**Hand-over after the visit to an event-hire firm**

They hire out machines for trade fairs, hotel lobbies and office receptions. They want an indoor reception robot with a touch screen for a face. It greets guests, leads them to a room and carries video calls. It has no arms and carries nothing. They expect 2,000 a year.

**Size and mass**
- It travels in their cases, 500 x 500 x 1,250 mm inside. One person lifts it: 20 kg at most.
- Picture at least 190 mm wide, its centre 900 to 1,100 mm above the floor, for seated and standing guests.

**Use**
- The head turns 50° each way, and tilts 10° down and 20° up.
- Guests lean on the head with 150 N. They also push and twist it by hand, and it must give without damage.
- It drives at 0.6 m/s or more, climbs a 1:12 ramp and holds there without power. It crosses 12 mm sills.
- It must stop short of stairs and stage edges.
- Near people it may creep. If its front touches a leg, it must halt without a hard push.
- It must stand on a 10° slope facing any way.
- It takes the fleet's 22 mm panel-mount stop button.

**Power**
- 24 V, 60 W on average, 4 hours a charge, full again within 8 hours.
- It charges on their docks: two plates 36 mm apart between centres, tops 18 mm above the floor, giving 2 A. The docks send infrared beams to steer by.
- The battery must be isolated for transport.

**Surroundings and service**
- Carpet, dust, 10 to 30 °C.
- Their depot must swap a battery or a head within 20 minutes with hand tools.

**Our side**
We build indoor electronic equipment. Assembly is by hand, and we have no welding shop.

## Design

### What the hire trade does to it

I take 18 kg (177 N) as the working mass. I estimate the mass centre at 100 mm behind the drive axle and 287 mm up. The load cases are:

- **Ramp, 1:12:** 177 / 12 = 15 N, or 0.55 N m at each 150 mm wheel.
- **Hand on the crown:** 150 N. With the head on its lower stop, 18° down, the hand is 86 mm ahead of the tilt axis: 12.9 N m.
- **Tap on the screen's top edge:** 5 N x 163 mm = 0.8 N m.

### Standing on four wheels, crossing sills

| Choice | Taken | Rejected, and why |
|---|---|---|
| Wheels | two drive wheels in front, two casters behind | drive wheels midway between casters: with a front caster on a 12 mm sill, a rigid base lifts them 6 mm off the floor |
| Tail | casters 140 mm apart | one caster: the mass centre lies only 79 mm inside the side tipping line, against 115 mm |
| Frame | bolted two-post mast | load-bearing shells: the machine could not be run with its body open |
| Shells | injection moulding | vacuum forming: the front shell's 20 screw bosses would be glued on, 40,000 a year |
| Tilt overload | slip clutch | servo direct: with the head 25° back, the hand puts 11 N m on gears that bear 2.9 |

The drive wheels carry 114 N and the casters 63 N. A 75 mm caster climbs a 6 mm step for 63 x 0.65 = 41 N, and the two drives give 2 x 1.8 / 0.075 = 48 N. So an acetal skid between the casters, 6 mm off the floor, lifts the tail over the rest of a taller sill. Its ramps rise at 14°.

A small roller, 69 mm ahead of the axle and 16 mm up, catches a forward pitch.

### Torque at each axis

| Axis | Needed | Available |
|---|---|---|
| Each wheel | 0.55 N m on the ramp; 1.5 for the casters on a sill; 57 N x 41 mm = 2.3 to climb 12 mm | 1.8 rated, 4 peak |
| Pan | about 0.011 kg m² x 5.2 rad/s² = 0.06 N m to reach 60°/s in 0.2 s | 0.5 rated, 1.5 peak |
| Tilt | head's 13 N at about 50 mm, fully down: 0.65 N m; at about 20 mm, fully back, with the 0.8 tap: 1.1 | 1.2 rated, clutch slips at 2.3 |

Each wheel has a 24 V, 35 W motor with a 30:1 gearbox. Its 12 mm axle runs in two 6001 bearings, so the gearbox carries no weight. If the robot and a leaning guest land on one wheel (327 N), the outer bearing takes 327 x 39 / 14 = 910 N.

A spring-applied brake holds 1.5 N m at each wheel. Both give 40 N, or 2.2 m/s². Braking would pitch the robot forward at 9.81 x 100 / 287 = 3.4 m/s².

### A head that guests will grab

The pan spindle runs in two 6805 bearings 25 mm apart, so 12.9 N m loads each with 520 N. Spur gears of 20 and 60 teeth turn it. A screw head in a notch stops it at 65°.

For tilt, a bus servo sits between two steel brackets, each on its own bearing, inside a steel yoke. The servo drives the yoke through two bronze faces under a disc spring: 2 x 0.15 x 690 N x 11 mm = 2.3 N m. Past that the head slips on to its stop tabs. With both sides touching, each tab takes 12.9 / 2 / 0.020 = 322 N. At 4 mm from the bracket's face that is some 190 MPa in a section 10 x 2 mm.

### Feeling legs and seeing edges

The black front arch stands foremost and is a sprung bumper with 4 mm of travel at its foot. Each wheel pod has another with 3 mm. All of them work microswitches.

Two sensors look out through the arch at the floor 215 mm ahead of the axle, outside the tyres. The controller holds the robot to 0.6 m/s, from which it needs 82 mm to brake and 30 mm for 50 ms of delay. Two more watch behind the casters, and reversing is held to 0.15 m/s.

### How the pieces are made

| Pieces | Material | Process | What it asks of the shape |
|---|---|---|---|
| Body, neck and head shells | ABS, 3 and 2.5 mm | injection moulding | draft; holes across the pull drilled in a jig |
| Arch | black PC that passes infrared | injection moulding | lugs along the pull |
| Chassis, caster bridge | S355, 2.5 mm | laser, bending, powder coat | bolted, no welds |
| Decks, board plate | 5052, 2 mm | laser, bending | upright slots take up the shells' shrinkage |
| Yoke, head brackets | S355 for the yoke, S500MC for the brackets, 2 mm | laser, bending, zinc | bearing seats reamed last |
| Mast posts | 6063-T6 profile, 20 x 20 | sawn, tapped | pins set the decks' heights |
| Drive housings | 6061-T6 | milled | bearing seats open to the wheel's side |
| Pan housing, spindle, neck tube | 6061-T6 | turned, milled | both pan seats in one cut |
| Axles | C45 | turned, ground | groove where the keyway tool runs out |
| Wheels | TPU on PA6-GF30, steel sleeve | overmoulded | hexagon sleeve with a groove |
| Pan gears | acetal, brass | hobbed | large gear keyed |
| Clutch faces | phosphor bronze | laser | flat discs |

Bought parts include the motors, servo, bearings, casters, 10.1 inch bonded display, depth camera, computers and the 24 V, 12 Ah pack.

### Wires through a turning neck

Power and signals climb the mast along its posts. The head's loom passes through the spindle's 18 mm bore and takes up the pan as twist, so there is no slip ring. It parts at two plugs, one behind the right post and one at the microphones.

### Building and opening it

1. Bolt the drives, skid and caster bridge to the chassis, then raise the mast.
2. Hang the decks and boards, strap in the battery and add the bench-built pan unit.
3. Lay the looms and try the drives with the body open.
4. Fit the front shell, plug the head on to the spindle with one screw, and close the rear shell.

For service, 14 screws and two plugs free the rear shell. The battery strap has four more.

### Check against the brief

| Target | Verdict |
|---|---|
| Case 500 x 500 x 1,250 | met: 448 wide, 452 long, 1,118 high |
| 20 kg | 18 kg, by estimate: to be weighed. The broader tail, its ballast and the pinion's clutch must fit in the 2 kg left |
| Picture 190 wide, centre 900 to 1,100 | met: 217 mm; 978 to 1,009 over the tilt range |
| Pan 50°, tilt 10° and 20° | met: 60°, 15° and 25° |
| 150 N on the crown | tabs 190 MPa if both sides share; one alone would see 390, above the 355 at which S355 yields, so the head brackets are of S500MC, which yields at 500. One tab alone also puts 12.9 / 0.020 = 645 N on the bearing beside it, and the right one, an F686, is rated at some 440 N static: it must be larger. Tabs, tilt bearings, rim and carrier to be tested |
| Head forced by hand | tilt to be tested: the clutch slips at 2.3 N m, but with a friction above 0.19 it would pass the gears' 2.9. **Pan missed:** it has no clutch, and 50 N at the head's edge is 7 N m against a 1.5 N m drive. The pinion needs a slip clutch set below 1.5 / 3 = 0.5 N m, and room for it |
| 0.6 m/s | met: 90 rpm gives 0.7, and the controller holds it to 0.6 because of edges |
| 1:12 ramp, held without power | met: 0.55 N m against 1.8 driving and 1.5 braking |
| 12 mm sill | to be tested: from rest the tyres need a grip of 0.65 on the edge |
| Stops before edges | it needs 112 of 215 mm on the level and 159 down a 1:12 ramp, or 183 there with ballast up to 20 kg. From 0.7 m/s the ramp would take 210, and the 5 mm left are too few above stairs: hence the limit of 0.6. Sensing through the arch, on dark carpet, to be tested. **Missed in reverse:** from 0.15 m/s down the ramp it needs 16 mm, and the rear sensors look only 13 mm behind casters that still trail. In the broader tail they must look further back |
| No hard push on a leg | the bumpers must still give when it halts; from 0.1 m/s braking takes 2.3 mm. With 50 ms of delay it would run on for 7.3 mm after a switch trips, where the arch has 4 - 1.5 = 2.5 mm left and the pods 3 - 1 = 2. So the controller holds creep to 0.02 m/s: 1.0 mm of delay and 0.2 of braking make 1.2, even at 20 kg down the ramp. That, and whether the drives run evenly so slowly, is to be tested |
| 10° slope | met against tipping: about 19° at the worst, forward. The brakes' 40 N hold its 177 x sin 10° = 31 N, but facing uphill, with the casters swung forward, the drive wheels carry only 62 N and need a grip of 0.5: to be tested |
| 22 mm stop button | met: on the back, 703 mm up |
| 4 h at 60 W | met with a new pack: 288 Wh / 60 W = 4.8 h. Once it holds less than 240 Wh it must be changed |
| Full in 8 h | to be tested: the dock's 2 A at 24 V is 48 W. Its 24 V is too low to fill the pack, and an empty pack lies below it, so the power board carries a charger that steps up and down. Some 4 W go to the controller, and at 90% efficiency the rest takes 288 Wh / (44 x 0.9) W = 7.3 h |
| Existing docks | contacts 36 mm apart, 16.5 mm up, so they spring 1.5 mm; three receivers behind the arch read the infrared beams; docking to be tested |
| Isolated for transport | met: switch under the chassis |
| 10 to 30 °C, dust | to be tested with the fan running |
| 20 minute swap | to be tested |

Two weaknesses come with a light, tall machine. A sideways push of 177 x 115 / 1,118 = 18 N at the crown starts to tip it, and one from behind needs only 177 x 100 / 1,118 = 16 N. Guests push harder than that, so the push by hand is **missed** here too. The casters, and the floor sensors behind them, must stand further apart under a broader tail, with ballast low down at its back as far as 20 kg allows; what push it then bears, each way, is to be worked out and tried. With 2 kg above them the casters carry 83 N, and a sill asks 83 x 0.65 x 0.075 / 2 = 2.0 N m of each drive: over the 1.8 rated, though within the 4 peak, and to be tested. This tail, the pinion's clutch and the larger tilt bearing are not in the model below yet, and all three hold up its release. At full speed the bumpers cannot take up a stop; their switches only end the push. So it creeps whenever the sonars or depth camera see someone near on its path; how near is to be worked out.

design.py (build123d, millimetres) builds the pieces and their assembly, and ends with product, the parts list, where each made piece names the folder of its shop programs. Part 1 of 4:

FILE: design.py
"""Reception robot with a screen face: a two-wheel base, a mast under moulded shells, and a head that pans and tilts."""
import collections
import functools
import math

from build123d import *


SIDES = (1, -1)  # the robot's left and right
DRAFT = 1.5
SEAM = 0.4
TAPE = 0.1
CLEAR = {2: 2.4, 2.5: 2.9, 3: 3.4, 4: 4.5, 5: 5.5, 6: 6.6}
CLINCH_HOLE = {3: 4.2, 4: 5.4, 5: 6.4}

# ---- Body skin
WALL = 3
SKIRT_Z = 26
BODY = [  # z, half width, y of the side seam, of the front, of the back, fullness in front, behind
    (10, 198, 0, -56, 342, 0.75, 0.38), (90, 194, 0, -56, 358, 0.72, 0.36), (160, 180, 0, -54, 341, 0.62, 0.29),
    (230, 158, 3, -49, 286, 0.48, 0.23), (300, 134, 10, -41, 225, 0.3, 0.2), (370, 119, 20, -34, 197, 0.15, 0.18),
    (470, 111, 38, -21, 188, 0.05, 0.1), (580, 110, 68, 1, 189, 0.05, 0), (690, 117, 112, 36, 202, 0.1, -0.1),
    (780, 122, 155, 75, 228, 0.2, -0.1), (880, 116, 195, 120, 268, 0.2, 0)]
CHEST = [  # z and y of the panel's edge, half width, rise along the pull, fullness, lean of the sides
    (278, -43.5, 7, 3.5, 0.6, 3), (283, -42.5, 27, 7, 0.5, 3), (300, -39.5, 45, 10.5, 0.3, 3), (340, -32, 62, 16, 0.1, 3),
    (400, -19, 75, 23, -0.05, 3), (470, 0, 86, 32, -0.05, 3), (545, 26, 97, 43, 0.1, 3), (615, 55, 105, 53, 0.4, 4),
    (675, 83, 109, 60, 0.68, 8), (725, 114, 112, 68, 0.85, 10), (765, 148, 117, 82, 1, 9), (800, 184, 113, 96, 1, 8),
    (830, 218, 93, 110, 0.9, 8), (851, 243, 66, 120, 0.8, 5), (860, 256, 37, 126, 0.7, 3), (863, 260, 10, 128, 0.6, 3)]
CHEST_PULL = 35  # degrees above level
SHOULDER_Z, SHOULDER_SLOPE, SHOULDER_ROUND = 848, 11, 18
CHEST_OPENING = [(25, 335), (46, 365), (49, 445), (76, 540), (86, 620), (88, 695), (80, 708), (80, 800)]  # half width, z
CHEST_SCREWS = [(60, 430), (90, 722)]  # x, z
FRONT_TOP = 760
POD_Z, POD_R, POD_IN, POD_OUT, POD_DOME_R, POD_DOME_Z, POD_EDGE_R, POD_BLEND_R = 82, 90, 145, 224, 340, 50, 7, 6
BUMPER_TOP, BUMPER_IN = 147, 150
BUMPER_PROUD = 2  # degrees: at rest its nose stands 2 mm ahead of the fixed pod
BUMPER_WEB_Y, BUMPER_RIB_X, BUMPER_RIB_Z, BUMPER_STOP_X, BUMPER_TRAVEL, BUMPER_SWING = -76, 193, (58, 82, 106), 166, 3, 2.8
BUMPER_HINGE, BUMPER_LUG_X, BUMPER_LUG_T, SCREW_SHOULDER, SCREW_THREAD = (-55, 139), (158, 189), 3.5, 4, 5  # y and z of the axis
BUMPER_SPRING = {"wire": 0.6, "outer": 10, "active_coils": 3, "free_length": 20, "fitted_length": 12.8}  # 3.7 N at rest, 5.2 N pushed in
FLANK_LINE_Z, FLANK_LINE = 90, [(108, -0.3), (135, 0.6), (165, 0.9), (195, 0.9), (225, 0.9), (255, 0.7), (280, -0.3)]  # y, depth
ARCH = [(-30, -28, 112, 248), (-53, -49, 109, 244), (-77, -68, 98, 232), (-95, -83, 80, 211)]  # y at the foot, y at the top, half width, top
# The arch is the nose's bumper, and stands foremost. It rocks on its upper lugs: its foot trips a switch after 1.5 mm, and stops on the chassis after 4.
ARCH_PIVOT, ARCH_GUIDE, ARCH_LUG_Y, ARCH_SWING, ARCH_SHOULDER = (83, 198), (113, 120), -40.5, 1.4, 16  # x, z
ARCH_SPRING = {"wire": 0.6, "outer": 6.6, "active_coils": 8, "free_length": 18, "fitted_length": ARCH_SHOULDER - BUMPER_LUG_T}  # 4.2 N at rest, 5.6 N pushed in
BAR_W, BAR_H, BAR_CROWN, BAR_Y, BAR_Z = 174, 35, 5, 39, 676.5
BAR_LENSES, LENS_ROOM = [(-37, 11), (-24, 4), (14, 11), (38, 11)], 3  # x and size of the depth camera's lenses; the bar's apertures are so much larger
EYE_W, EYE_H, EYE_Z, EYE_TILT, EYE_HOLE, EYE_APERTURE, EYE_RISE = 45, 23, 641, 15, 16, 10, 2
PANE_T = 2
RING_D, RING_W, RING_Z, RING_RELIEF = 66, 3.5, 765, 0.4
RING_SKIN, RING_GAP, RING_LEDS = 1.3 + RING_RELIEF, 2, range(0, 360, 15)
SONAR_PITCH, SONAR_HOLE, SONAR_L, SONAR_ROOM = 26, 18, 20, 20.5  # the wider openings are in the arch, which rocks, and in the tail
FRONT_SONAR_Z, ARCH_SONAR_Z, TAIL_SONAR_Z, BUTTON_Z, TAIL_HOLE = 391, 198, 88, 61, (-35, 100)
TAIL_SONARS = [(0, 357.5, 0), (-75, 345, 21)]  # x and y of the transducers' faces, and their turn
STOP_Z, STOP_WELL_D, STOP_WELL_Y, STOP_HOLE = 703, 54, 195, 22.5  # IEC 60947-5-1 panel hole
PORT_Z, PORT_Y, PORT_NOSE, PORT_SCREW_X = 830, 234, 15, 22
SIDE_SCREWS = [(15, 196), (29, 318), (57, 468), (98, 617), (146, 736)]  # y, z
TOP_SCREW, TAIL_SCREW = (40, 205, 794), (141, 256, 81)
# The tail's screws locate the rear shell, on the piece that carries its sonars; the top ones lie in upright slots, for 1.6 of scatter and 0.5 of heat.
TOP_WELL, TAIL_WELL, TOP_FLOAT, BACK_HOLE = 10, 7, 2.1, 4
GRILLE = [(31, 287), (25, 228), (80, 197), (158, 188), (162, 220), (88, 262)]  # y, z
GRILLE_PITCH, GRILLE_SLOT, GRILLE_ANGLE = 8, 3, 55
MIC_X, MIC_R, MIC_TURN = -60, 27, 60
MIC_GASKET_T, MIC_DEPTH, MIC_LEAN = 3, 4.6, 4

# ---- Neck and head skin
NECK_Y, NECK_D, NECK_FOOT_Z, COLLAR_Z, COLLAR_D, COLLAR_FOOT = 148, 54, 832, 868, 61, 68
TILT_Z, KNUCKLE_R, KNUCKLE_W = 900, 30, 64
HEAD_LEAN, TILT_DOWN, TILT_UP, PAN_RANGE = 6, 15, 25, 60
HEAD_WALL = 2.5
HEAD_FRONT = [  # y, half width, bottom, top, fullness below, above; from the tilt axis
    (-56, 126, 4, 197, 0.92, 0.96), (-49, 132, -2, 205, 0.8, 0.8), (-36, 139, -6, 213, 0.68, 0.6), (-18, 143, -8, 217, 0.62, 0.49)]
HEAD_BACK = [HEAD_FRONT[-1], (2, 141, -6, 215, 0.5, 0.43), (26, 131, 2, 208, 0.42, 0.4), (50, 112, 20, 191, 0.3, 0.3),
             (68, 84, 45, 165, 0.18, 0.18), (79, 46, 74, 134, 0.1, 0.1), (82, 12, 96, 112, 0, 0)]
FACE_Y, GLASS_W, GLASS_H, GLASS_Z, GLASS_R, GLASS_BOW, GLASS_T = -54, 245, 185, 100, 20, 3, 2
SCREEN_W, SCREEN_H, SCREEN_Z, DISPLAY_W, DISPLAY_H, DISPLAY_T = 217, 136, 95, 229, 149, 5
CAMERA_Z, CAMERA_RING_D, LENS_D = 180.5, 20, 12
HEAD_HOOK, HOOK_RISE, HOOK_FLOOR, CHIN_SCREW = (70, 16, 178), 6, 3.7, (70, -26)
RIM_SCREWS = [(48, 14.5), (48, 178)]
HEAD_VENT_Z, HEAD_VENT_PITCH = 146, 5
HEAD_AT = Pos(0, NECK_Y, TILT_Z) * Rot(-HEAD_LEAN, 0, 0)
RING_BOARD_D, RING_BOARD_SCREW_X, RING_BOARD_DEPTH = 74, 18, 20
SKIRT_SCREW, SKIRT_LUG, SPRUE_Z, SPRUE_HOLE = (126, -36), 3.25, 312, 12
CLIP_T, CLIP_W, CLIP_DEPTH, CLIP_FOOT, CLIP_LEG, TOP_CLIP_LEG = 1, 12, 3.2, 7, 16, 10
CHASSIS_Z = 32
SHELL_SCREWS = [(130, -28, 194), (78, -4, 391), (94, 83, 640)]  # x, y, z of the front shell's bosses
HEAD_SEAM_Y = HEAD_FRONT[-1][0]
BOND_T, DISPLAY_GAP, GLASS_HOLE = 0.5, 0.6, 15.2  # clear adhesive between glass and display; air behind the display
LEDGE_Y, LEDGE_T = FACE_Y + GLASS_T + BOND_T, HEAD_WALL - BOND_T
CARRIER_Y = LEDGE_Y + DISPLAY_T + DISPLAY_GAP
TUBE_FLAT, NECK_SCREW_Z = 19, (840, 853)

# ---- Drives, from the middle of the robot outward
WHEEL_D, WHEEL_W, WHEEL_X, RIM_D, RIM_INSET = 150, 30, 175, 137, 2
AXLE_Z = WHEEL_D / 2
MOTOR_X, MOTOR_D, MOTOR_L, BRAKE_L, MOTOR_PILOT, MOTOR_SHAFT, MOTOR_PCD = 120, 42, 118, 14, 25, 8, 35
FLANGE_D, FLANGE_T, SPIGOT_D, SPIGOT_H = 70, 4, 44, 2
HOUSING_X, HOUSING_L, HOUSING_W, HOUSING_BORE, HOUSING_SCREW, HOUSING_RECESS = MOTOR_X + FLANGE_T, 45, 54, 24, 21, 7
HOUSING_FEET = [(x, y) for x in (HOUSING_X + 18, HOUSING_X + 37) for y in (-19, 19)]
AXLE_D, AXLE_X, COUPLING_D, COUPLING_L, AXLE_SET_X = 12, MOTOR_X + 7, 20, 17, MOTOR_X + 16
MOTOR_KEY, MOTOR_KEY_X, MOTOR_KEY_FLOOR, MOTOR_KEYWAY_R = (3, 3, 12), MOTOR_X + 14, 2.2, 5.4  # DIN 6885-1
WHEEL_KEY, WHEEL_KEY_X, WHEEL_KEY_FLOOR, WHEEL_KEYWAY_R = (4, 4, 14), WHEEL_X + 8, 3.5, 7.8  # DIN 6885-1
SLEEVE_AF, SLEEVE_GROOVE, HUB_BOSS_D = 20, (19, 3), 27
AXLE_SPACER, AXLE_SOCKET, AXLE_TAP = (16, 12.1, 6), 16.5, (6, 12, 15)
KEYWAY_RELIEF_D, KEYWAY_RELIEF_W = 11.4, 3  # the groove at the socket's end, into which the slotting tool runs out
CAP_TAP, FOOT_TAP, KEY_HOLE = (4, 10, 12), (5, 11, 13), 7  # thread, its depth, the drill's depth
AXLE_BEARING, AXLE_BEARING_X = (12, 17, 28, 8), (HOUSING_X + 23, HOUSING_X + 37)  # 6001: bore, inner ring, outside, width
AXLE_SEAT_D, AXLE_WAVE = AXLE_BEARING[2] + 0.01, 1  # H7: the outer rings slide, and a wave washer in this gap preloads them
TIGHT = 0.02  # the seats of the pan and horn bearings are N7

# ---- Chassis and what stands on it
STEEL_T, SHEET_T, THIN_T = 2.5, 2, 1.5
DECK_Z = CHASSIS_Z + STEEL_T
NOSE_Y, NOSE_SWITCH = -86.4, (40, -84.7)  # the edge on which the arch stops before its switches bottom, and their faces
CHASSIS = [(54, NOSE_Y), (54, -68), (90, -32), (117, -32), (117, -43), (135, -43), (140, -32), (168, -32), (168, 32), (158, 42), (158, 205), (154, 236), (133, 236),
           (122, 215), (102, 199), (81, 192), (59, 192), (38, 199), (18, 215), (6, 238), (6, 294)]
CASTER_X, CASTER_Y, CASTER_H, CASTER_D, CASTER_W, CASTER_TRAIL, CASTER_PLATE, CASTER_SCREW = 70, 257, 105, 75, 23, 24, 60, 22
CASTERS = [(s * CASTER_X, CASTER_Y) for s in SIDES]  # the weight lies ahead of the diagonals' crossing, so both drive wheels stay down on an uneven floor
BRIDGE_X, BRIDGE_FOOT, BRIDGE_Y, BRIDGE_FEET, BRIDGE_TIE = 132, 21, (178, 235), [(145, 187), (145, 226)], (114, 186)
BRIDGE = [(126, 230), (126, 240), (147, 240), (147, 249), (129, 249), (129, 291), (111, 309), (70, 309), (46, 331)]
BRIDGE_WINDOW, BRIDGE_WINDOW_Y = (60, 44), 282
SKID, SKID_T, SKID_SCREW_Y, SKID_TAP = [(-76, 23), (-8, 6), (8, 6), (56, 18)], 8, (-48, 29), (4, 11, 13)  # y from the castors' swivels, z from the floor
ROLLER_Y, ROLLER_D, ROLLER_LIFT, ROLLER_SCREW_X = -69, 20, 16, 18  # it clears a 15 mm sill, and meets the floor at 15 degrees of pitch
BATTERY, BATTERY_Y, STRAP_SCREW_X, PAD_T, PAD_SQUEEZE, PAD_R = (180, 78, 100), 149, 108, 6, 2, 3
DROP_EDGE, DROP_TURN, DROP_DIP, DROP_TAB, REAR_DROP, DROP_SCREW_X = (56, -52), 45, 32, 33, (114, 294), 12
BUMP_SWITCH, BUMP_SWITCH_Y, BUMP_SCREW, BUMP_STROKE = (6.4, 20, 10), -65, 4.75, 4
FAN, FAN_SCREW, SWITCH = (-118, 72), 25, (138, 140)
CONTACT_X, CONTACT_Y, CONTACT_T, CONTACT_BLOCK_T, CONTACT_SCREW_X = 18, 42, 0.5, 5, 40
CONTACT_HEEL, CONTACT_BLOCK, EARTH_SCREW = -12, (98, 30), (-36, 64)
SONAR_SCREW_X = 27
CHASSIS_TIES, CARRIER_TIE = [(0, 84), (85, 66), (0, -12)], (24, 30)

# ---- Mast
POST, POST_X, POST_Y, POST_TOP = 20, 55, 95, 772
POST_SLOT = [(3.1, 10), (3.1, 8.2), (5.5, 8.2), (5.5, 6.6), (2.4, 3.5)]  # slot 6 of a 20 x 20 profile
POST_FRONT, POST_BACK = POST_Y - POST / 2, POST_Y + POST / 2
POST_CORE, POST_TAP, CORNER_T, CORNER_HOLE = 4.2, 14, 4.5, 18
LOWER_Z, MIDDLE_Z, UPPER_Z, DECK_SCREW_DROP, DECK_PIN_DROP, DECK_DROP = 180, 368, 660, 16, 24, 29
MAST_PIN, PLATE_PIN_Z, SHELL_FLOAT = (3, 18), 436, 1
SONAR_TAB_Y, ARCH_TAB_Y, EYE_TAB_Y, EYE_SCREW_X = -22, -65.5, 46, 11
DECK_NOSE = [(32, -59), (63, -28), (63, 0)]
SPEAKER_X, SPEAKER_Y, SPEAKER_Z, SPEAKER_SCREW = 112, 52, 234, 19
COMPUTER, COMPUTER_Y, COMPUTER_SCREW = (115, 100, 36), 30, (40, 35)
DEPTH_CAMERA, DEPTH_CAMERA_Y, DEPTH_SCREW_X = (165, 30, 29), 61, 30
PLATE_W, PLATE_Z, PLATE_SCREW_Z, TIE_X, TIE_Z = 176, (150, 455), (160, 445), 84, (165, 270, 335, 440)
BOARD_T, BOARD_R, STANDOFF, TALL_STANDOFF = 1.6, 3, 10, 16
BOARDS = {"Power board": (120, 90), "Driver board": (100, 55), "Base board": (130, 90), "Dock board": (44, 48), "Head board": (56, 64)}
BOARD_Z = {"Power board": 217, "Driver board": 302, "Base board": 387}
DOCK_Y, DOCK_HOLES, HOOD, HOOD_T = -52, [(-15, 0), (15, 0)], (11, 29, 11), 1

# ---- Pan unit
SHOULDER_T = 3
PAN_Z = POST_TOP + SHOULDER_T
PAN_BEARING, PAN_BEARING_Z = (25, 28.8, 37, 7), (776, 801)  # 6805
PAN_FLANGE_D, PAN_FLANGE_T, PAN_PILOT, PAN_SCREW_R = 76, 4, 42, 33
SNAP_GROOVE_D, SNAP_GROOVE_W, SNAP_GROOVE_Z = 38.2, 1.6, PAN_BEARING_Z[1] + PAN_BEARING[3] + 0.1  # for a snap ring SB 37
SPINDLE_Z, SPINDLE_TOP, SPINDLE_HEAD, SPINDLE_FLAT, SPINDLE_BORE, SPINDLE_THREAD = 743, 842, 35, 16, 18, 11
TUBE_Z, TUBE_TOP, TUBE_D, STUB_D, TUBE_SCREW_Z = 822.5, 877, 40, 30, 827.5
KEY, KEY_Z, KEY_FLOOR, KEYWAY_R = (5, 3, 14), 765, 10.6, 13.8  # DIN 6885-3
PAN_SPACER, SPINDLE_RELIEF, YOKE_TAP = (36.9, 33, PAN_BEARING_Z[1] - PAN_BEARING_Z[0] - PAN_BEARING[3]), (22.6, 3), (3, 8, 10)
MODULE, GEAR_TEETH, PINION_TEETH, BACKLASH = 1, 60, 20, 0.1
GEAR_Z, GEAR_W, MAGNET_D, MAGNET_T = 755, 8, 10, 3
PINION_Z, PINION_SET_Z, PINION_HUB, PINION_W, PINION_BORE = 746, 750, 8, 10, 4
PINION_X = MODULE * (GEAR_TEETH + PINION_TEETH) / 2
PAN_MOTOR_Z, PAN_MOTOR_SCREW, PAN_BRACKET_FEET = 742, 8.5, [(46, 37), (46, -37)]
PAN_STOP, PAN_STOP_Z, PAN_STOP_HEAD, PAN_NOTCH_Z = 65, 817, 8.5, (811.5, 821)
MAGNET_R, HALL_SCREW_X, HALL_SCREWS = 22.5, -42, [(0, 0), (-7, 0)]

# ---- Tilt unit and the head's inside, from the tilt axis
SERVO, SERVO_NOSE, SERVO_SCREWS, HORN_PCD = (32, 24, 46), 11, [(-7, 28), (7, 28)], 11
YOKE_X, YOKE_W, YOKE_SCREW_R = 23, 28, 13.5
TILT_BEARING, TILT_TAB_Z, TILT_OVERRUN = (6, 8.2, 13, 5), (15, 25), 3  # F686: pressed on to its bush, it slides into an H7 seat in the yoke
HORN_BEARING, HORN_FLANGE = (17, 18.6, 23, 4), 0.8  # F6703
# The horn drives the yoke through a slip clutch: a disc spring's 690 N on two greased bronze faces passes 2.3 N m, which the servo's gears (2.9) bear.
CLUTCH_TORQUE, CLUTCH_D, CLUTCH_FLATS, CLUTCH_FLANGE, CLUTCH_DISC_T, CLUTCH_RING = 2.3, 16, 14, (20, 2), 1, (32, 1.5)
CLUTCH_SPRING = (31.5, 16.3, 0.8, 1.1)  # DIN 2093 C 31.5: outside, bore, thickness, fitted height
HORN_L, CLUTCH_L = YOKE_X - SHEET_T - CLUTCH_DISC_T - SERVO[0] / 2, SHEET_T + CLUTCH_RING[1] + CLUTCH_SPRING[3]
CLUTCH_X = YOKE_X - SHEET_T + CLUTCH_L + CLUTCH_FLANGE[1]
BRACE, BRACE_AT, BRACE_SCREW_Y, BRACE_TAP = (40, 10), (-10, 73), 14, (4, 10, 12)
FELT_T, PIVOT_BORE, LENS_HOLE = 4, 3.2, LENS_D + 0.5
BRACKET_STUDS, BRACKET_Z, BRACKET_RIB = [(30, 46), (30, 92), (30, 152)], (38, 80, 160), 12
ANDROID, ANDROID_Z, HEAD_BOARD_AT, CAMERA_SCREW_X = (100, 64), 128, (78, 62), 11

CHASSIS_AT, BRIDGE_AT, PAN_AT, NECK_AT = Pos(0, 0, CHASSIS_Z), Pos(0, 0, CASTER_H), Pos(0, NECK_Y, 0), Pos(0, NECK_Y, TILT_Z)


# ======== Features and sculpted bodies

def facing(at, way, across=None):
    """The place at a point whose z axis points along way."""
    way = Vector(way).normalized()
    across = Vector(across or ((1, 0, 0) if abs(way.X) < 0.7 else (0, 1, 0)))
    return Plane(at, x_dir=across - way * across.dot(way), z_dir=way).location


def upward(angle):
    """Forward, and so many degrees above level."""
    return Vector(0, -math.cos(math.radians(angle)), math.sin(math.radians(angle)))


def polar(radius, angle):
    return radius * math.cos(math.radians(angle)), radius * math.sin(math.radians(angle))


def both(points):
    """Points on the left, each with its mirror image on the right."""
    return [(s * p[0], *p[1:]) for p in points for s in SIDES]


def corners(x, y, about=(0, 0)):
    return [(about[0] + i * x, about[1] + j * y) for i in SIDES for j in SIDES]


def block(x0, x1, y0, y1, z0, z1):
    return Solid.make_box(abs(x1 - x0), abs(y1 - y0), abs(z1 - z0), Plane((min(x0, x1), min(y0, y1), min(z0, z1))))


def pin(place, d, z0, z1, draft=0.0):
    """A round boss or hole along a place's z axis: d across at z0, and wider toward z1 by its draft."""
    plane, length = Plane((0, 0, z0), x_dir=(1, 0, 0), z_dir=(0, 0, z1 - z0)), abs(z1 - z0)
    if not draft:
        return place * Solid.make_cylinder(d / 2, length, plane)
    return place * Solid.make_cone(d / 2, d / 2 + length * math.tan(math.radians(draft)), length, plane)


def rib(place, w, t, z0, z1, draft=0.75):
    """A flat rib along a place's z axis: w by t at z0, and thicker toward z1 by its draft."""
    grow = 2 * abs(z1 - z0) * math.tan(math.radians(draft))
    return place * Solid.make_loft([Wire.make_rect(w + g, t + g, Plane.XY.offset(z)) for g, z in ((0, z0), (grow, z1))], ruled=True)


def slot(place, length, width, depth):
    """A slot that lies along a place's x axis, and runs from there along its z axis."""
    with BuildSketch(mode=Mode.PRIVATE) as outline:
        SlotOverall(length, width)
    return place * Solid.extrude(outline.face(), (0, 0, depth))


def within(body, features):
    """What lies inside body of each feature."""
    return [max((f & body).solids(), key=lambda s: s.volume) for f in features]


def add_bosses(places, d, bore, reach, inside, floor):
    """Bosses that grow out of a wall, cored down into it: inside and floor are bodies that end within the wall."""
    add(within(inside, [pin(p, d, 0, reach, 0.6) for p in places]))
    add(within(floor, [pin(p, bore + 0.04, 0, reach, -0.55) for p in places]), mode=Mode.SUBTRACT)


def hit(body, start, way):
    """The place where a ray first meets a body, with z out of its surface."""
    found = body.find_intersection_points(Axis(start, way))
    return facing(*min(found, key=lambda f: (f[0] - Vector(start)).length))


def through(rows, split):
    """Rows on smooth curves through the given ones, split to each step."""
    bend = [[0.0] * len(rows[0]) for _ in rows]
    for _ in range(30):
        for i in range(1, len(rows) - 1):
            bend[i] = [(6 * (a - 2 * b + c) - p - q) / 4 for a, b, c, p, q in zip(*rows[i - 1:i + 2], bend[i - 1], bend[i + 1])]
    steps = [(i, k / split) for i in range(len(rows) - 1) for k in range(split)] + [(len(rows) - 2, 1)]
    return [[a * (1 - t) + b * t + (p * ((1 - t) ** 3 - 1 + t) + q * (t ** 3 - t)) / 6 for a, b, p, q in zip(rows[i], rows[i + 1], bend[i], bend[i + 1])] for i, t in steps]


def slant(along, across):
    """For each row, how much thicker a wall lies in the section than square to its surface."""
    near = [(max(k - 1, 0), min(k + 1, len(along) - 1)) for k in range(len(along))]
    return [math.hypot(1, (across[b] - across[a]) / (along[b] - along[a])) for a, b in near]


def quarter(full):
    """The poles of a quarter section: fullness 0 is an ellipse, 1 nearly square."""
    side, corner = 0.26 + 0.4 * full, 0.785 + 0.215 * full
    return [(1, side), (corner, corner), (max(side, 0.26), 1)]


def hoop(poles):
    return Wire([Edge.make_bspline(poles, [0] * 4 + [1, 2, 2, 3] + [4] * 4, 3), Edge.make_line(poles[-1], poles[0])])


def hull(rows, way, wall, past):
    """A half body through rows (z, y, half width, rise along way, fullness, lean), wall inside the skin; its sides run past its edge."""
    along = [Vector(0, r[1], r[0]).dot(way.cross(Vector(1, 0, 0))) for r in rows]
    crown = [Vector(0, r[1], r[0]).dot(way) + r[3] for r in rows]
    sections = []
    for (z, y, half, rise, full, lean), a, b in zip(rows, slant(along, [r[2] for r in rows]), slant(along, crown)):
        half, rise = half - wall * a, rise - wall * b
        if half > 5 and rise > 0.8:
            poles = [((half - math.tan(math.radians(lean)) * a * rise * v) * u, rise * v) for u, v in [(1, -past / rise), *quarter(full)]]
            sections.append(hoop([Vector(u, y, z) + way * v for u, v in poles + [(-u, v) for u, v in poles[::-1]]]))
    return Solid.make_loft(sections)


def across_x(curve, *rest):
    """A side view, closed through further (y, z) points, run right across the robot."""
    points = [curve @ 1, *(Vector(0, y, z) for y, z in rest), curve @ 0]
    face = Face(Wire([curve, *(Edge.make_line(a, b) for a, b in zip(points, points[1:]))]))
    return Solid.extrude(Pos(-400, 0, 0) * face, (800, 0, 0))


@functools.cache
def crease(out=0.0):
    """The chest panel's edge seen from the side, moved out toward the panel."""
    line = Edge.make_spline([(0, -46.5, 260), *((0, r[1], r[0]) for r in CHEST[2:-2]), (0, 275, 876)])
    spots = [k / 24 for k in range(25)]
    return Edge.make_spline([line @ t + Vector(1, 0, 0).cross(line % t) * out for t in spots]) if out else line


def over_crease(out=0.0):
    return across_x(crease(out), (500, 876), (500, 1100), (-400, 1100), (-400, 250))


def on_ledge(x, z):
    """A place on the ledge under the chest panel, facing along the panel's pull."""
    spot = min((crease() @ (k / 500) for k in range(500)), key=lambda p: abs(p.Z - z))
    return facing(spot + Vector(x, 0, 0), upward(CHEST_PULL))


def past_seam(side, gap):
    """All that lies beyond the side seam, seen from the front (-1) or rear (1) shell."""
    line = Edge.make_spline([(0, r[2] + side * gap, r[0]) for r in through(BODY, 2)])
    return across_x(line, (BODY[-1][2], 1200), (-side * 600, 1200), (-side * 600, -200), (side * gap, -200))


def under_skirt(side, up=0.0):
    """All below the skirt's edge, which rises from the seam by its draft."""
    return Pos(0, 0, SKIRT_Z + up) * Rot(side * 0.6, 0, 0) * block(-450, 450, -700, 700, -300, 0)


@functools.cache
def pod_body(wall):
    drum = pin(facing((0, 0, POD_Z), (1, 0, 0), (0, 0, -1)), 2 * (POD_R - wall), POD_IN - 5, POD_OUT + 5) - Rot(0, 0, 0.75) * block(0, POD_IN + wall, -200, 200, -50, 250)
    pod = (drum & Pos(POD_OUT - POD_DOME_R, 0, POD_DOME_Z) * Rot(0, 0, 180) * Solid.make_sphere(POD_DOME_R - wall)).solid()
    return pod.fillet(POD_EDGE_R - wall, [e for e in pod.edges() if e.length > 100])


@functools.cache
def trunk(side, wall=0.0):
    """The front (-1) or rear (1) half of column and base."""
    rows = [(r[0], r[2], r[1], abs(r[3 + (side > 0)] - r[2]), r[5 + (side > 0)], DRAFT) for r in through(BODY, 3)]
    return hull(rows, Vector(0, side, 0), wall, 8)


@functools.cache
def body(side, wall=0.0):
    """A half of the trunk with the wheel pods blended in."""
    whole = trunk(side, wall).fuse(pod_body(wall), pod_body(wall).mirror(Plane.YZ)).cut(past_seam(side, -2 - wall)).cut(under_skirt(side, -6 - wall)).solid()
    skin = max(whole.faces().filter_by(GeomType.BSPLINE), key=lambda f: f.area)
    roots = [e for e in skin.edges() if abs((e @ 0.5).X) > POD_IN - 2 and SKIRT_Z < (e @ 0.5).Z < POD_Z + POD_R + 1]
    return whole.fillet(POD_BLEND_R + wall, roots)


def shoulder():
    return facing((0, NECK_Y, SHOULDER_Z), upward(90 - SHOULDER_SLOPE))


@functools.cache
def chest_body(wall=0.0):
    """Tongue and chest, which round over into the flat shoulder."""
    way, top, rows = upward(CHEST_PULL), Plane(shoulder()), through(CHEST, 6)
    for r in rows:
        limit = (top.origin - Vector(0, r[1], r[0])).dot(top.z_dir) / way.dot(top.z_dir) * min(1, 0.1 + r[2] / 70) ** 0.7
        r[3] = min(r[3], limit) - max(SHOULDER_ROUND - abs(r[3] - limit), 0) ** 2 / (4 * SHOULDER_ROUND)
    return hull(rows, way, wall, 1.5 + wall / 3)


def arch_outline(y_foot, y_top, half, top):
    poles = [(1, 0), (0.97, 0.35), (0.72, 0.86), (0.36, 1)]
    return hoop([Vector(half * u, y_foot + (y_top - y_foot) * v, 10 + (top - 10) * v) for u, v in poles + [(-u, v) for u, v in poles[::-1]]])


@functools.cache
def arch_body(wall=0.0):
    rows = [(a + wall * k / 3, b + wall * k / 3, half - wall * f, top - wall * f) for k, ((a, b, half, top), f) in enumerate(zip(ARCH, (1, 0.95, 0.75, 0.4)))]
    return Solid.make_loft([arch_outline(*r) for r in rows])


@functools.cache
def head_body(side, wall=0.0):
    """The head's rim (-1) or its domed back (1), run a little past their seam."""
    rows = through(HEAD_BACK if side > 0 else HEAD_FRONT[::-1], 3)
    rows.insert(0, [rows[0][0] - side * (3 + wall), rows[0][1] + 0.2, rows[0][2] - 0.2, rows[0][3] + 0.2, *rows[0][4:]])
    sections = []
    for k, (y, half, low, top, below, above) in enumerate(rows):
        a, b = rows[max(k - 1, 0)], rows[min(k + 1, len(rows) - 1)]
        lean = math.atan2(a[1] - b[1], abs(b[0] - a[0]))
        y, step = y - side * wall * math.sin(lean), wall * math.cos(lean)
        right = [(0, -1), *((u, -v) for u, v in quarter(below)[::-1]), *quarter(above)]
        poles = [((half - step) * u, y, (top + low) / 2 + ((top - low) / 2 - step) * v) for u, v in right + [(-u, v) for u, v in right[::-1]]]
        sections.append(Wire([Edge.make_bspline(poles, [0] * 4 + [1, 2, 2, 3, 4, 4, 5, 6, 6, 7] + [8] * 4, 3)]))
    return Solid.make_loft(sections)


# ======== Body shells

def from_front(x, y, z):
    return facing((x, y, z), (0, -1, 0))


def from_back(x, y, z):
    return facing((x, y, z), (0, 1, 0), (-1, 0, 0))


def seam_screw(skin, start, way, pull):
    """The head of a countersunk screw beside a seam, square to the mould's pull."""
    spot = Plane(hit(skin, start, way))
    return facing(spot.origin, (spot.z_dir.X, 0, spot.z_dir.Z), (0, pull, 0)) * Pos(0, 0, -0.3 - 3.6 * pull * spot.z_dir.Y)


def clip_foot(clip, leg=CLIP_LEG):
    return (clip * Pos(-leg, 0, CLIP_T - CLIP_FOOT)).position


def add_clip_lands(screws, inside, reach):
    lands = [p * Pos(0, 0, -CLIP_DEPTH) * Rot(0, 90, 0) for p in screws]
    add(within(inside, [rib(p * Pos(-4.8, 0, 0), 10, 9, -3.5, reach, 0.55) for p in lands]))
    add([rib(p * Pos(2.5, 0, 0), 5, CLIP_W + 2 * SHELL_FLOAT, CLIP_W / 2 + 0.5, -24, 0.55) for p in lands], mode=Mode.SUBTRACT)


@functools.cache
def side_screws():
    return [seam_screw(trunk(1), (s * 300, y, z), (-s, 0, 0), 1) for y, z in SIDE_SCREWS for s in SIDES]


def seam_clips():
    return [p * Pos(0, 0, -CLIP_DEPTH - CLIP_T) for p in side_screws()]


def clip_bosses():
    legs = [CLIP_LEG] * (len(seam_clips()) - 2) + [TOP_CLIP_LEG] * 2
    return [from_back(*clip_foot(p, leg)) for p, leg in zip(seam_clips(), legs)]


@functools.cache
def chest_screws():
    return [on_ledge(x, slope) for x, slope in both(CHEST_SCREWS)]


@functools.cache
def on_chest(z):
    return hit(chest_body(), (0, -200, z), (0, 1, 0))


def eye_seat():
    return facing(on_chest(EYE_Z).position, upward(EYE_TILT)) * Pos(0, 0, -PANE_T - 0.5)


def ring_seat():
    """The floor of the groove behind the chest, where the skin is thin enough to glow."""
    return on_chest(RING_Z) * Pos(0, 0, -RING_SKIN)


def ring_board_seat():
    return facing(ring_seat().position, upward(CHEST_PULL)) * Pos(0, 0, -RING_BOARD_DEPTH)


def drafted(outline, place, z0, z1, grow=0.0, draft=DRAFT):
    """A drafted pocket or pad of an outline, which is a function of how much it has grown."""
    more = abs(z1 - z0) * math.tan(math.radians(draft))
    return Solid.make_loft([place * Pos(0, 0, z) * outline(g) for z, g in ((z0, grow), (z1, grow + more))], ruled=True)


def bar_outline(grow):
    x, r = (BAR_W - BAR_H) / 2, BAR_H / 2 + grow
    with BuildLine() as line:
        Line((-x, -r), (x, -r))
        ThreePointArc((x, -r), (x + r, 0), (x, r))
        ThreePointArc((x, r), (0, r + BAR_CROWN), (-x, r))
        ThreePointArc((-x, r), (-x - r, 0), (-x, -r))
    return line.wire()


def eye_outline(grow):
    w, h = EYE_W / 2 + grow, EYE_H / 2 + grow
    with BuildSketch() as sketch:
        Polygon((-w + 2, -h), (w - 2, -h), (w, h), (-w, h), align=None)
        fillet(sketch.vertices().group_by(Axis.Y)[-1], 1.5 + grow)
        fillet(sketch.vertices().group_by(Axis.Y)[0], 7 + grow)
    return sketch.wire()


def bumper_outline(grow):
    """The pod's opening seen from the front; its outer edge follows the dome."""
    edge = [(POD_OUT - POD_DOME_R - POD_EDGE_R + grow + math.sqrt(POD_DOME_R ** 2 - POD_R ** 2 + (z - POD_Z) ** 2 - (z - POD_DOME_Z) ** 2), z) for z in (10, BUMPER_TOP + grow)]
    return Wire.make_polygon([(BUMPER_IN - grow, 10), *edge, (BUMPER_IN - grow, BUMPER_TOP + grow)])


def bumper_opening(grow=0.0):
    return drafted(bumper_outline, from_front(0, -56, 0), 0, 40, grow, 1)


def chest_opening(grow):
    side = [(x + grow, z - grow) for x, z in CHEST_OPENING]
    return Wire.make_polygon(side + [(-x, z) for x, z in side[::-1]])


def sprue_spot():
    return from_back(*on_ledge(0, SPRUE_Z).position)


def skirt_screws():
    return [facing((x, y, CHASSIS_Z - SKIRT_LUG), (0, 0, -1)) for x, y in both([SKIRT_SCREW])]


def bumper_pivots(side):
    """Each bumper rocks on two shoulder screws under its top edge."""
    return [from_back(side * x, BUMPER_HINGE[0] - SCREW_SHOULDER / 2, BUMPER_HINGE[1]) for x in BUMPER_LUG_X]


def bumper_stop(side):
    """A third holds it against its spring, and its head works the switch."""
    return from_back(side * BUMPER_STOP_X, BUMPER_WEB_Y - BUMPER_TRAVEL, POD_Z)


def rocked(shape, angle):
    return shape.rotate(Axis((0, *BUMPER_HINGE), (1, 0, 0)), angle)


def at_rest(shape):
    return rocked(shape, -BUMPER_PROUD)


def pushed_in(shape):
    return rocked(shape, BUMPER_SWING - BUMPER_PROUD)


def arch_lugs(spot):
    return [from_back(x, ARCH_LUG_Y, z) for x, z in both([spot])]


def arch_pivots():
    """The arch rocks on two shoulder screws, level with its sonar."""
    return lifted(arch_lugs(ARCH_PIVOT), (BUMPER_LUG_T - SCREW_SHOULDER) / 2)


def arch_guides():
    """Springs under the heads of two longer ones press its lower lugs forward against the shell."""
    return arch_lugs(ARCH_GUIDE)


def countersunk(place, depth):
    """The hole of an ISO 10642 M3 screw."""
    r = CLEAR[3] / 2
    cone = Solid.make_cone(r / 2, 2 * r + 4, 1.5 * r + 4, Plane.XY.offset(-1.5 * r)).transform_geometry(Matrix())
    return place * (Solid.make_cylinder(r, depth, Plane.XY.offset(-depth)) + cone)


def make_front_shell(drilled=True):
    inner = trunk(-1, WALL / 2) - over_crease(-WALL / 2)
    bosses = [from_back(*p) for p in both(SHELL_SCREWS)] + arch_pivots() + arch_guides() + clip_bosses()
    with BuildPart() as shell:
        add(body(-1))
        add([past_seam(-1, SEAM / 2), over_crease(), under_skirt(-1)], mode=Mode.SUBTRACT)
        add(body(-1, WALL) - over_crease(-WALL), mode=Mode.SUBTRACT)
        # openings for the chest panel, the arch and the pod bumpers
        add(block(-200, 200, 0, 300, FRONT_TOP, 900), mode=Mode.SUBTRACT)
        add([drafted(chest_opening, from_front(0, 160, 0), 0, 220, -1, 0.6), arch_body(-2 * SEAM), bumper_opening(), bumper_opening().mirror(Plane.YZ)], mode=Mode.SUBTRACT)
        # bosses for the frame, the arch and the seam clips, and lugs under the chassis
        add_bosses(bosses, 8, 4, -30, inner, trunk(-1, WALL - 0.5) - over_crease(0.5 - WALL))
        add(within(inner, [rib(from_back(x, y, CHASSIS_Z - SKIRT_LUG / 2), 14, WALL, 6, -25, 0.55) for x, y in both([SKIRT_SCREW])]))
        # lugs on which the bumpers rock, and the webs and ribs on which they stop
        web_at, lugs_at = bumper_stop(1) * Pos(0, -0.6, BUMPER_TRAVEL), lifted(bumper_pivots(1), (SCREW_SHOULDER - BUMPER_LUG_T) / 2)
        behind = lambda place, w, h, t: (rib(place, w, h, t, -20) & pod_body(WALL / 2)) - (bumper_opening() & block(0, 300, -200, place.position.Y, 0, 300))
        web = behind(web_at * Pos(7, 0.6, 0), 27, 60, WALL) - pin(web_at, 5.6, -1, 4)
        lugs = [behind(p * Pos(0, 6, 0), 12, 24, BUMPER_LUG_T) - pin(p, 4.5, -1, 4) for p in lugs_at]
        props = [(rib(from_back(BUMPER_RIB_X + 15, BUMPER_WEB_Y - 2, z), 30, 1.8, 0, -20, 0.55) & pod_body(WALL / 2)) - (bumper_opening(0.1) - pushed_in(pod_body(WALL + 0.2))) for z in BUMPER_RIB_Z]
        add([piece for left in (web, *lugs, *props) for piece in (left, left.mirror(Plane.YZ))])
        # seats of the chest panel's screws
        add([pin(p, 14, SEAM, -WALL - SEAM) for p in chest_screws()])
        add([pin(p, 10.5, *span) for p in chest_screws() for span in ((SEAM, 4), (-WALL - SEAM, -7))], mode=Mode.SUBTRACT)
        if drilled:
            add([pin(sprue_spot(), SPRUE_HOLE, -3, 6), *(pin(p, CLEAR[3], 1, -5) for p in skirt_screws())], mode=Mode.SUBTRACT)
            add([pin(p, CLEAR[4], 1, -5) for p in chest_screws()], mode=Mode.SUBTRACT)
    return shell.part


def grille_slots():
    """The loudspeaker grille's slots, across both flanks."""
    field, way = Face(Wire.make_polygon(GRILLE)), Vector(*polar(1, GRILLE_ANGLE))
    slots = []
    for k in range(-12, 13):
        middle = field.center() + Vector(*polar(k * GRILLE_PITCH, GRILLE_ANGLE + 90))
        line = field & Edge.make_line(middle - way * 200, middle + way * 200)
        if line and line.edge().length > 12:
            slots.append((line.edge() @ 0.5, round(line.edge().length)))
    return slots


def back_wells():
    """The place and the size of each."""
    return [(from_back(*p), d) for spot, d in ((TOP_SCREW, TOP_WELL), (TAIL_SCREW, TAIL_WELL)) for p in both([spot])]


def stop_well():
    return from_back(0, STOP_WELL_Y, STOP_Z)


@functools.cache
def flank_line():
    """The level crease under the tail's bulge, which fades out at both ends."""
    sections = []
    for y, depth in FLANK_LINE:
        skin = lambda z, out: hit(trunk(1), (300, y, FLANK_LINE_Z + z), (-1, 0, 0)).position + Vector(out, 0, 0)
        sections.append(Wire.make_polygon([skin(3, 1.5 - depth), skin(-2, -depth), skin(-20, 1.5 - depth), skin(-2, 5)]))
    return Solid.make_loft(sections)


def transducers(place):
    return spread(place, both([(SONAR_PITCH / 2, 0)]))


def make_rear_shell(drilled=True):
    inner, wells, stop = trunk(1, WALL / 2), back_wells(), stop_well()
    ports = [from_back(s * PORT_SCREW_X, PORT_Y, PORT_Z) for s in SIDES]
    with BuildPart() as shell:
        add(body(1))
        add([past_seam(1, SEAM / 2), over_crease(), under_skirt(1)], mode=Mode.SUBTRACT)
        add(body(1, WALL), mode=Mode.SUBTRACT)
        add([flank_line(), flank_line().mirror(Plane.YZ)], mode=Mode.SUBTRACT)
        # screw wells, the stop button's well, lands for the seam clips and the port's bosses
        add(within(inner, [*(pin(p, d + 4, 0, 70, 1) for p, d in wells), pin(stop, STOP_WELL_D + 2, -WALL, 40, 5)]))
        add_clip_lands(side_screws(), inner, 45)
        add_bosses(ports, 8, 4, 30, inner, trunk(1, WALL - 0.3))
        add([*(pin(p, d, WALL, 80, 1) for p, d in wells), pin(stop, STOP_WELL_D - 3.5, 0, 50, 5)], mode=Mode.SUBTRACT)
        add([pin(stop, STOP_HOLE, -4, 1), *(pin(p, BACK_HOLE, -1, 4) for p, _ in wells[2:])], mode=Mode.SUBTRACT)
        add([slot(p * Pos(0, 0, -1) * Rot(0, 0, 90), 3 + 2 * TOP_FLOAT, CLEAR[3] + 0.2, WALL + 2) for p, _ in wells[:2]], mode=Mode.SUBTRACT)
        # openings of the sonars, the power button and the service port, and a small hole in the tail
        add([pin(from_back(*p.position), SONAR_ROOM, -9, 10, 0.6) for at in sonars_at()[1:3] for p in lifted(transducers(at), SONAR_L - 1.5)], mode=Mode.SUBTRACT)
        add([pin(from_back(0, 345, BUTTON_Z), 17, 0, 20, 1), pin(from_back(TAIL_HOLE[0], 345, TAIL_HOLE[1]), 4, 0, 20, 1)], mode=Mode.SUBTRACT)
        add([rib(from_back(4, PORT_Y, PORT_Z), 15, 8, 0, 30), rib(from_back(-11, PORT_Y, PORT_Z), 9, 4, 0, 30)], mode=Mode.SUBTRACT)
        add([rib(facing((s * 100, at.X, at.Y), (s, 0, 0), (0, *polar(1, GRILLE_ANGLE))), length, GRILLE_SLOT - 1, 0, 90, 0.6) for at, length in grille_slots() for s in SIDES], mode=Mode.SUBTRACT)
        if drilled:
            add([countersunk(p, CLIP_DEPTH + 1) for p in side_screws()], mode=Mode.SUBTRACT)
    return shell.part


def scoop(outline, place, z0, z1, grow):
    """A pocket or pad in the chest whose upper wall leans with the mould's pull."""
    way = Plane(place).to_local_coords(place.position + upward(CHEST_PULL + 2))
    mouth, lift = outline(grow + (z1 - z0) * 0.03), (z1 - z0) * way.Y / way.Z
    box = mouth.bounding_box()
    stretch = lambda wire, more, z: wire.transform_geometry(Matrix([[1, 0, 0, 0], [0, 1 + more, 0, -more * box.min.Y], [0, 0, 1, z], [0, 0, 0, 1]]))
    return place * Solid.make_loft([stretch(outline(grow), 0, z0), stretch(mouth, lift / box.size.Y, z1)], ruled=True)


def bar_seat():
    return from_front(0, BAR_Y + PANE_T + TAPE, BAR_Z)


def mic_spots():
    return [(0, 0), *(polar(MIC_R, MIC_TURN + 90 * k) for k in range(4))]


def mic_holes():
    return [shoulder() * Pos(MIC_X + x, y, 0) for x, y in mic_spots()]


def voice_module_at():
    return shoulder() * Pos(MIC_X, 0, -MIC_DEPTH) * Location((0, 0, 0), (*polar(1, MIC_TURN), 0), -MIC_LEAN) * Pos(0, 0, -MIC_GASKET_T)


def sonar_holes():
    return [from_front(s * SONAR_PITCH / 2, -42, FRONT_SONAR_Z) for s in SIDES]


def ring_board_posts():
    return [ring_board_seat() * Pos(s * RING_BOARD_SCREW_X, 0, 0) for s in SIDES]


def ring_tube(grow, draft):
    return pin(Pos(), RING_D + grow, RING_GAP, RING_BOARD_DEPTH + 8, -draft) - pin(Pos(), RING_D - 2 * RING_W - grow, RING_GAP, RING_BOARD_DEPTH + 8, draft)


def ring_groove():
    return ring_board_seat() * ring_tube(1, 1) & ring_seat() * block(-50, 50, -50, 50, -5, 0)


def ring_relief():
    """The shallow ring in the chest's face, which shows faintly when it is unlit."""
    return ring_board_seat() * ring_tube(-1, -1.5) - chest_body(RING_RELIEF)

def make_chest_panel(drilled=True):
    inner, bar, eye = chest_body(WALL / 2), bar_seat(), eye_seat()
    along_pull = lambda place: facing((place * Pos(0, 0, -1)).position, upward(CHEST_PULL))
    with BuildPart() as panel:
        add(chest_body())
        add(over_crease(SEAM), mode=Mode.INTERSECT)
        add([chest_body(WALL), pin(Pos(0, NECK_Y, SHOULDER_Z), COLLAR_D + 0.3, -15, 15)], mode=Mode.SUBTRACT)
        # seats of the sensor bar, the small window and the light ring, and the opening behind the bar
        add(within(inner, [scoop(bar_outline, bar, -2.5, 26, 3), scoop(eye_outline, eye, -2, 6, 2.5)]))
        # the brow over the sensor bar rises with the mould's pull
        add([scoop(bar_outline, bar, 0, 28, 0.6), scoop(eye_outline, eye, 0, 6, 0.2), ring_groove(), ring_relief()], mode=Mode.SUBTRACT)
        add(rib(along_pull(bar), 140, 16, -9, 9), mode=Mode.SUBTRACT)
        # lands for the microphones, and bosses
        lands = voice_module_at() * Pos(0, 0, MIC_GASKET_T)
        pads = lambda d, z, draft: [pin(facing(p.position, upward(CHEST_PULL)), d, -16, 16, draft) & lands * block(-50, 50, -50, 50, 0, z) for p in spread(lands, mic_spots())]
        add(pads(15, -6, -1), mode=Mode.SUBTRACT)
        add(within(inner, pads(11.5, 10, 1)))
        add_bosses([p * Pos(0, 0, SEAM) for p in chest_screws()], 9, 5, 80, inner, chest_body(WALL - 0.5))
        add_bosses(ring_board_posts(), 8, 4, 25, inner, chest_body(WALL - 0.5))
        if drilled:
            add([pin(eye, EYE_HOLE, -3, 1), *(pin(p, SONAR_HOLE, 0, -12) for p in sonar_holes()), *(pin(p, 3, 1, -10) for p in mic_holes())], mode=Mode.SUBTRACT)
    return panel.part


def collar_slope():
    return Rot(SHOULDER_SLOPE, 0, 0)


def make_collar():
    top = COLLAR_Z - SHOULDER_Z
    with BuildPart() as collar:
        add(pin(Pos(), COLLAR_D, top, -12, 1.5) & collar_slope() * block(-50, 50, -50, 50, TAPE, 30))
        with BuildSketch(Plane(collar_slope() * Plane.XZ.location)):  # the blend into the shoulder
            with BuildLine():
                Polyline((NECK_D / 2 + 2, 6), (0, 6), (0, TAPE), (COLLAR_FOOT / 2, TAPE), (COLLAR_FOOT / 2 - 0.2, 0.7))
                RadiusArc((COLLAR_FOOT / 2 - 0.2, 0.7), (NECK_D / 2 + 2, 6), 9)
            make_face()
        revolve(axis=Axis((0, 0, 0), Plane(collar_slope()).z_dir))
        add(pin(Pos(), COLLAR_D, 8, -12, -0.6) & collar_slope() * block(-50, 50, -50, 50, -WALL, 30))  # spigot
        add(pin(Pos(), NECK_D + 2, -12, top, 0.6), mode=Mode.SUBTRACT)
        fillet(collar.edges().group_by(Axis.Z)[-1].sort_by(SortBy.LENGTH)[-1], 1.5)
    return collar.part


def make_arch_panel():
    with BuildPart() as arch:
        add(arch_body())
        add([rib(p * Pos(math.copysign(5.5, p.position.X), 0, 0), 23, 12, 0, BUMPER_LUG_T + 1) for p in arch_lugs(ARCH_PIVOT) + arch_guides()])  # lugs
        add([arch_body(WALL), under_skirt(-1), block(-150, 150, ARCH_LUG_Y + BUMPER_LUG_T, 0, 0, 300)], mode=Mode.SUBTRACT)
        add([pin(p, d, -1, 5) for lugs, d in ((arch_pivots(), 4.4), (arch_guides(), 4.8)) for p in lugs], mode=Mode.SUBTRACT)
        add([pin(p, SONAR_ROOM, 10, SONAR_L + 4, 0.6) for p in transducers(sonars_at()[3])], mode=Mode.SUBTRACT)
    return arch.part


def make_left_bumper():
    with BuildPart() as bumper:
        add(at_rest(pod_body(0)))
        add(bumper_opening(-0.7), mode=Mode.INTERSECT)
        add([at_rest(pod_body(WALL)), under_skirt(-1)], mode=Mode.SUBTRACT)
        add_bosses([*bumper_pivots(1), bumper_stop(1)], 8, 4, -20, at_rest(pod_body(WALL / 2)), at_rest(pod_body(WALL - 0.5)))
    return bumper.part


def make_right_bumper():
    with BuildPart() as bumper:
        mirror(make_left_bumper(), Plane.YZ)
    return bumper.part


def make_bar_window():
    with BuildPart() as pane:
        extrude(Face(bar_outline(0)), PANE_T, dir=(0, 0, 1))
        for x, d in BAR_LENSES:
            with Locations((x, 0)):
                Hole((d + LENS_ROOM) / 2)
    return pane.part


def make_small_window():
    with BuildPart() as pane:
        extrude(Face(eye_outline(0)), PANE_T, dir=(0, 0, 1))
        with Locations((0, EYE_RISE)):
            Hole(EYE_APERTURE / 2)
    return pane.part


def make_ring(outside, bore, width):
    with BuildPart() as ring:
        with BuildSketch():
            Circle(outside / 2)
            Circle(bore / 2, mode=Mode.SUBTRACT)
        extrude(amount=width)
    return ring.part


def make_light_ring():
    """A light pipe from the LEDs to the thinned skin, 11 to 24 long, in which their beams merge"""
    with BuildPart() as ring:
        add(ring_tube(0.2, 0.6))
        add(ring_board_seat().inverse() * ring_seat() * block(-50, 50, -50, 50, -TAPE, 30), mode=Mode.SUBTRACT)
    return ring.part


# ======== Neck cover and head shells, about the tilt axis

def neck_body(wall=0.0):
    r, w = KNUCKLE_R - wall, KNUCKLE_W / 2 - wall
    with BuildPart() as neck:
        with BuildSketch() as half:
            Polygon((-w - 1, 0), (w + 1, 0), (w - 0.5, r), (-w + 0.5, r), align=None)
            fillet(half.vertices().group_by(Axis.Y)[-1], 5 - wall)
        revolve(axis=Axis.X)
        add(pin(Rot(0, 0, 90), NECK_D - 2 * wall, NECK_FOOT_Z - TILT_Z - 5 - wall, 0))
    return neck.part


def neck_ends(inset=0.0):
    """What lies between the cover's two open ends, which close in from the seam by their draft."""
    low, top = NECK_FOOT_Z - TILT_Z + inset, 12 - inset
    return rib(from_front(0, 0, (low + top) / 2), 200, top - low, 0, 100, -1)


def neck_screws():
    return [from_front(0, -TUBE_FLAT, z - TILT_Z) for z in NECK_SCREW_Z]


def make_neck_cover():
    with BuildPart() as cover:
        add(neck_body())
        add(Pos(0, -TAPE, 0) * neck_ends(), mode=Mode.INTERSECT)
        add(neck_body(HEAD_WALL), mode=Mode.SUBTRACT)
        # screw wells under the collar
        add(within(neck_body(HEAD_WALL / 2), [pin(p, 11, 0, 15, 1) for p in neck_screws()]))
        add([pin(p, 7, HEAD_WALL, 15, 1) + pin(p, CLEAR[3], -1, 4) for p in neck_screws()], mode=Mode.SUBTRACT)
    return cover.part


def glass_outline(grow):
    w, h = GLASS_W / 2 + grow, GLASS_H / 2 + grow
    with BuildSketch() as sketch:
        with BuildLine():
            for s in SIDES:
                ThreePointArc((s * w, s * (h - GLASS_BOW)), (0, s * h), (-s * w, s * (h - GLASS_BOW)))
                Line((s * w, h - GLASS_BOW), (s * w, GLASS_BOW - h))
        make_face()
        fillet(sketch.vertices(), GLASS_R + grow)
    return sketch.wire()


def knuckle_room():
    """The head's opening for the knuckle."""
    return pin(facing((0, 0, 0), (1, 0, 0), (0, 0, -1)), 2 * KNUCKLE_R + 3, -KNUCKLE_W / 2 - 3, KNUCKLE_W / 2 + 3)


def head_hooks():
    """The head's back hangs in two keyholes, and two screws under the chin hold it down."""
    return [from_front(*p) for p in both([HEAD_HOOK])]


def keyhole_outline(grow):
    with BuildSketch() as slot:
        with Locations((0, HOOK_RISE / 2)):
            SlotCenterToCenter(HOOK_RISE + 0.6, 4.4 + 2 * grow, rotation=90)
    return slot.wire()


@functools.cache
def chin_screws():
    return [seam_screw(head_body(-1), (x, y, -100), (0, 0, 1), -1) for x, y in both([CHIN_SCREW])]


def chin_clips():
    return [p * Pos(0, 0, -CLIP_DEPTH - CLIP_T) for p in chin_screws()]


def chin_bosses():
    return [from_front(*clip_foot(p)) for p in chin_clips()]


def rim_screws():
    return [from_back(x, CARRIER_Y, z) for x, z in both(RIM_SCREWS)]


def make_head_rim(drilled=True):
    with BuildPart() as rim:
        add(head_body(-1))
        add(block(-200, 200, FACE_Y, HEAD_SEAM_Y - SEAM / 2, -50, 250), mode=Mode.INTERSECT)
        add(head_body(-1, HEAD_WALL) & block(-200, 200, LEDGE_Y + LEDGE_T, 0, -50, 250), mode=Mode.SUBTRACT)
        add([drafted(glass_outline, from_front(0, LEDGE_Y, GLASS_Z), 0, 4, 0.3), knuckle_room()], mode=Mode.SUBTRACT)
        # under the glass: towers with keyholes, bosses for the carrier, openings for display and camera
        for p in head_hooks():
            add(drafted(keyhole_outline, p, 0, p.position.Y - LEDGE_Y - 1, 3.6, 0.6))
            add([drafted(keyhole_outline, p, HOOK_FLOOR, 75, 2, 0.55), drafted(keyhole_outline, p, 5, -1), pin(p * Pos(0, HOOK_RISE), 7.4, 5, -1, DRAFT)], mode=Mode.SUBTRACT)
        add([pin(p, 8, 0, LEDGE_Y - CARRIER_Y + 1, 2) for p in rim_screws()])
        add([pin(p, 4, 1, LEDGE_Y - CARRIER_Y - 1) for p in rim_screws()], mode=Mode.SUBTRACT)
        add([rib(from_front(0, LEDGE_Y, SCREEN_Z), DISPLAY_W + 1, DISPLAY_H + 1, -3, 1), pin(from_front(0, LEDGE_Y, CAMERA_Z), LENS_D + 1, -3, 1)], mode=Mode.SUBTRACT)
        add_clip_lands(chin_screws(), head_body(-1, HEAD_WALL / 2), 22)
        if drilled:
            add([countersunk(p, CLIP_DEPTH + 1) for p in chin_screws()], mode=Mode.SUBTRACT)
    return rim.part


def make_head_back():
    vents = [(HEAD_VENT_PITCH * (i + j % 2 / 2), HEAD_VENT_PITCH * 0.85 * j) for i in range(-5, 5) for j in range(-3, 4)]
    with BuildPart() as back:
        add(head_body(1))
        add([block(-200, 200, -60, HEAD_SEAM_Y + SEAM / 2, -50, 250), head_body(1, HEAD_WALL), knuckle_room()], mode=Mode.SUBTRACT)
        add([pin(from_back(x, 62, HEAD_VENT_Z + z), 2, 0, 25) for x, z in vents if math.hypot(x, 1.3 * z) < 20.5], mode=Mode.SUBTRACT)
        add_bosses(head_hooks() + chin_bosses(), 7.6, 4, -60, head_body(1, HEAD_WALL / 2), head_body(1, HEAD_WALL - 0.4))
    return back.part


# ======== Fixings: each is a screw, the places of its heads, and the nut, insert or standoff that it goes into
# Screws that go into metal in the drives, the pan unit and the tilt unit take medium thread locker.

def from_above(x, y, z):
    return Pos(x, y, z)


def from_below(x, y, z):
    return facing((x, y, z), (0, 0, -1))


def from_side(side, x, y, z):
    return facing((side * x, y, z), (side, 0, 0), (0, side, 0))


def on_axle(side, x):
    return from_side(side, x, 0, AXLE_Z)


def bolt_circle(radius, count=4, first=45):
    return [polar(radius, first + 360 * k / count) for k in range(count)]


def board_holes(name):
    w, h = ANDROID if name == "Head computer" else BOARDS[name]
    return DOCK_HOLES if name == "Dock board" else corners(w / 2 - 5, h / 2 - 5)


def board_at(name):
    if name in BOARD_Z:
        return from_back(0, POST_BACK + STANDOFF, BOARD_Z[name])
    if name == "Dock board":
        return from_below(0, DOCK_Y, LOWER_Z + SHEET_T - STANDOFF) * Rot(0, 0, 180)
    x, z, height = (*HEAD_BOARD_AT, STANDOFF) if name == "Head board" else (0, ANDROID_Z, TALL_STANDOFF)
    return HEAD_AT * from_back(x, CARRIER_Y + height, z)


def sonars_at():
    """In the chest, the tail's middle, its corner, and the arch."""
    tail = [Pos(x, y) * Rot(0, 0, turn) * from_back(0, -SONAR_L, TAIL_SONAR_Z) for x, y, turn in TAIL_SONARS]
    return [from_front(0, SONAR_TAB_Y + SHEET_T, FRONT_SONAR_Z), *tail, from_front(0, ARCH_TAB_Y + SHEET_T, ARCH_SONAR_Z)]


def drop_edge(side):
    """The edge of the lower deck from which a drop sensor's tab hangs; y points out through the arch."""
    return Pos(side * DROP_EDGE[0], DROP_EDGE[1], SHEET_T) * Rot(0, 0, 180 + side * DROP_TURN)


def drops_at():
    front = [Pos(0, 0, LOWER_Z) * drop_edge(s) * Rot(90 - DROP_DIP, 0, 0) * Pos(0, -DROP_TAB, SHEET_T) for s in SIDES]
    return front + [Pos(s * REAR_DROP[0], REAR_DROP[1], CASTER_H + STEEL_T) * Rot(0, 0, -s * DROP_TURN) for s in SIDES]
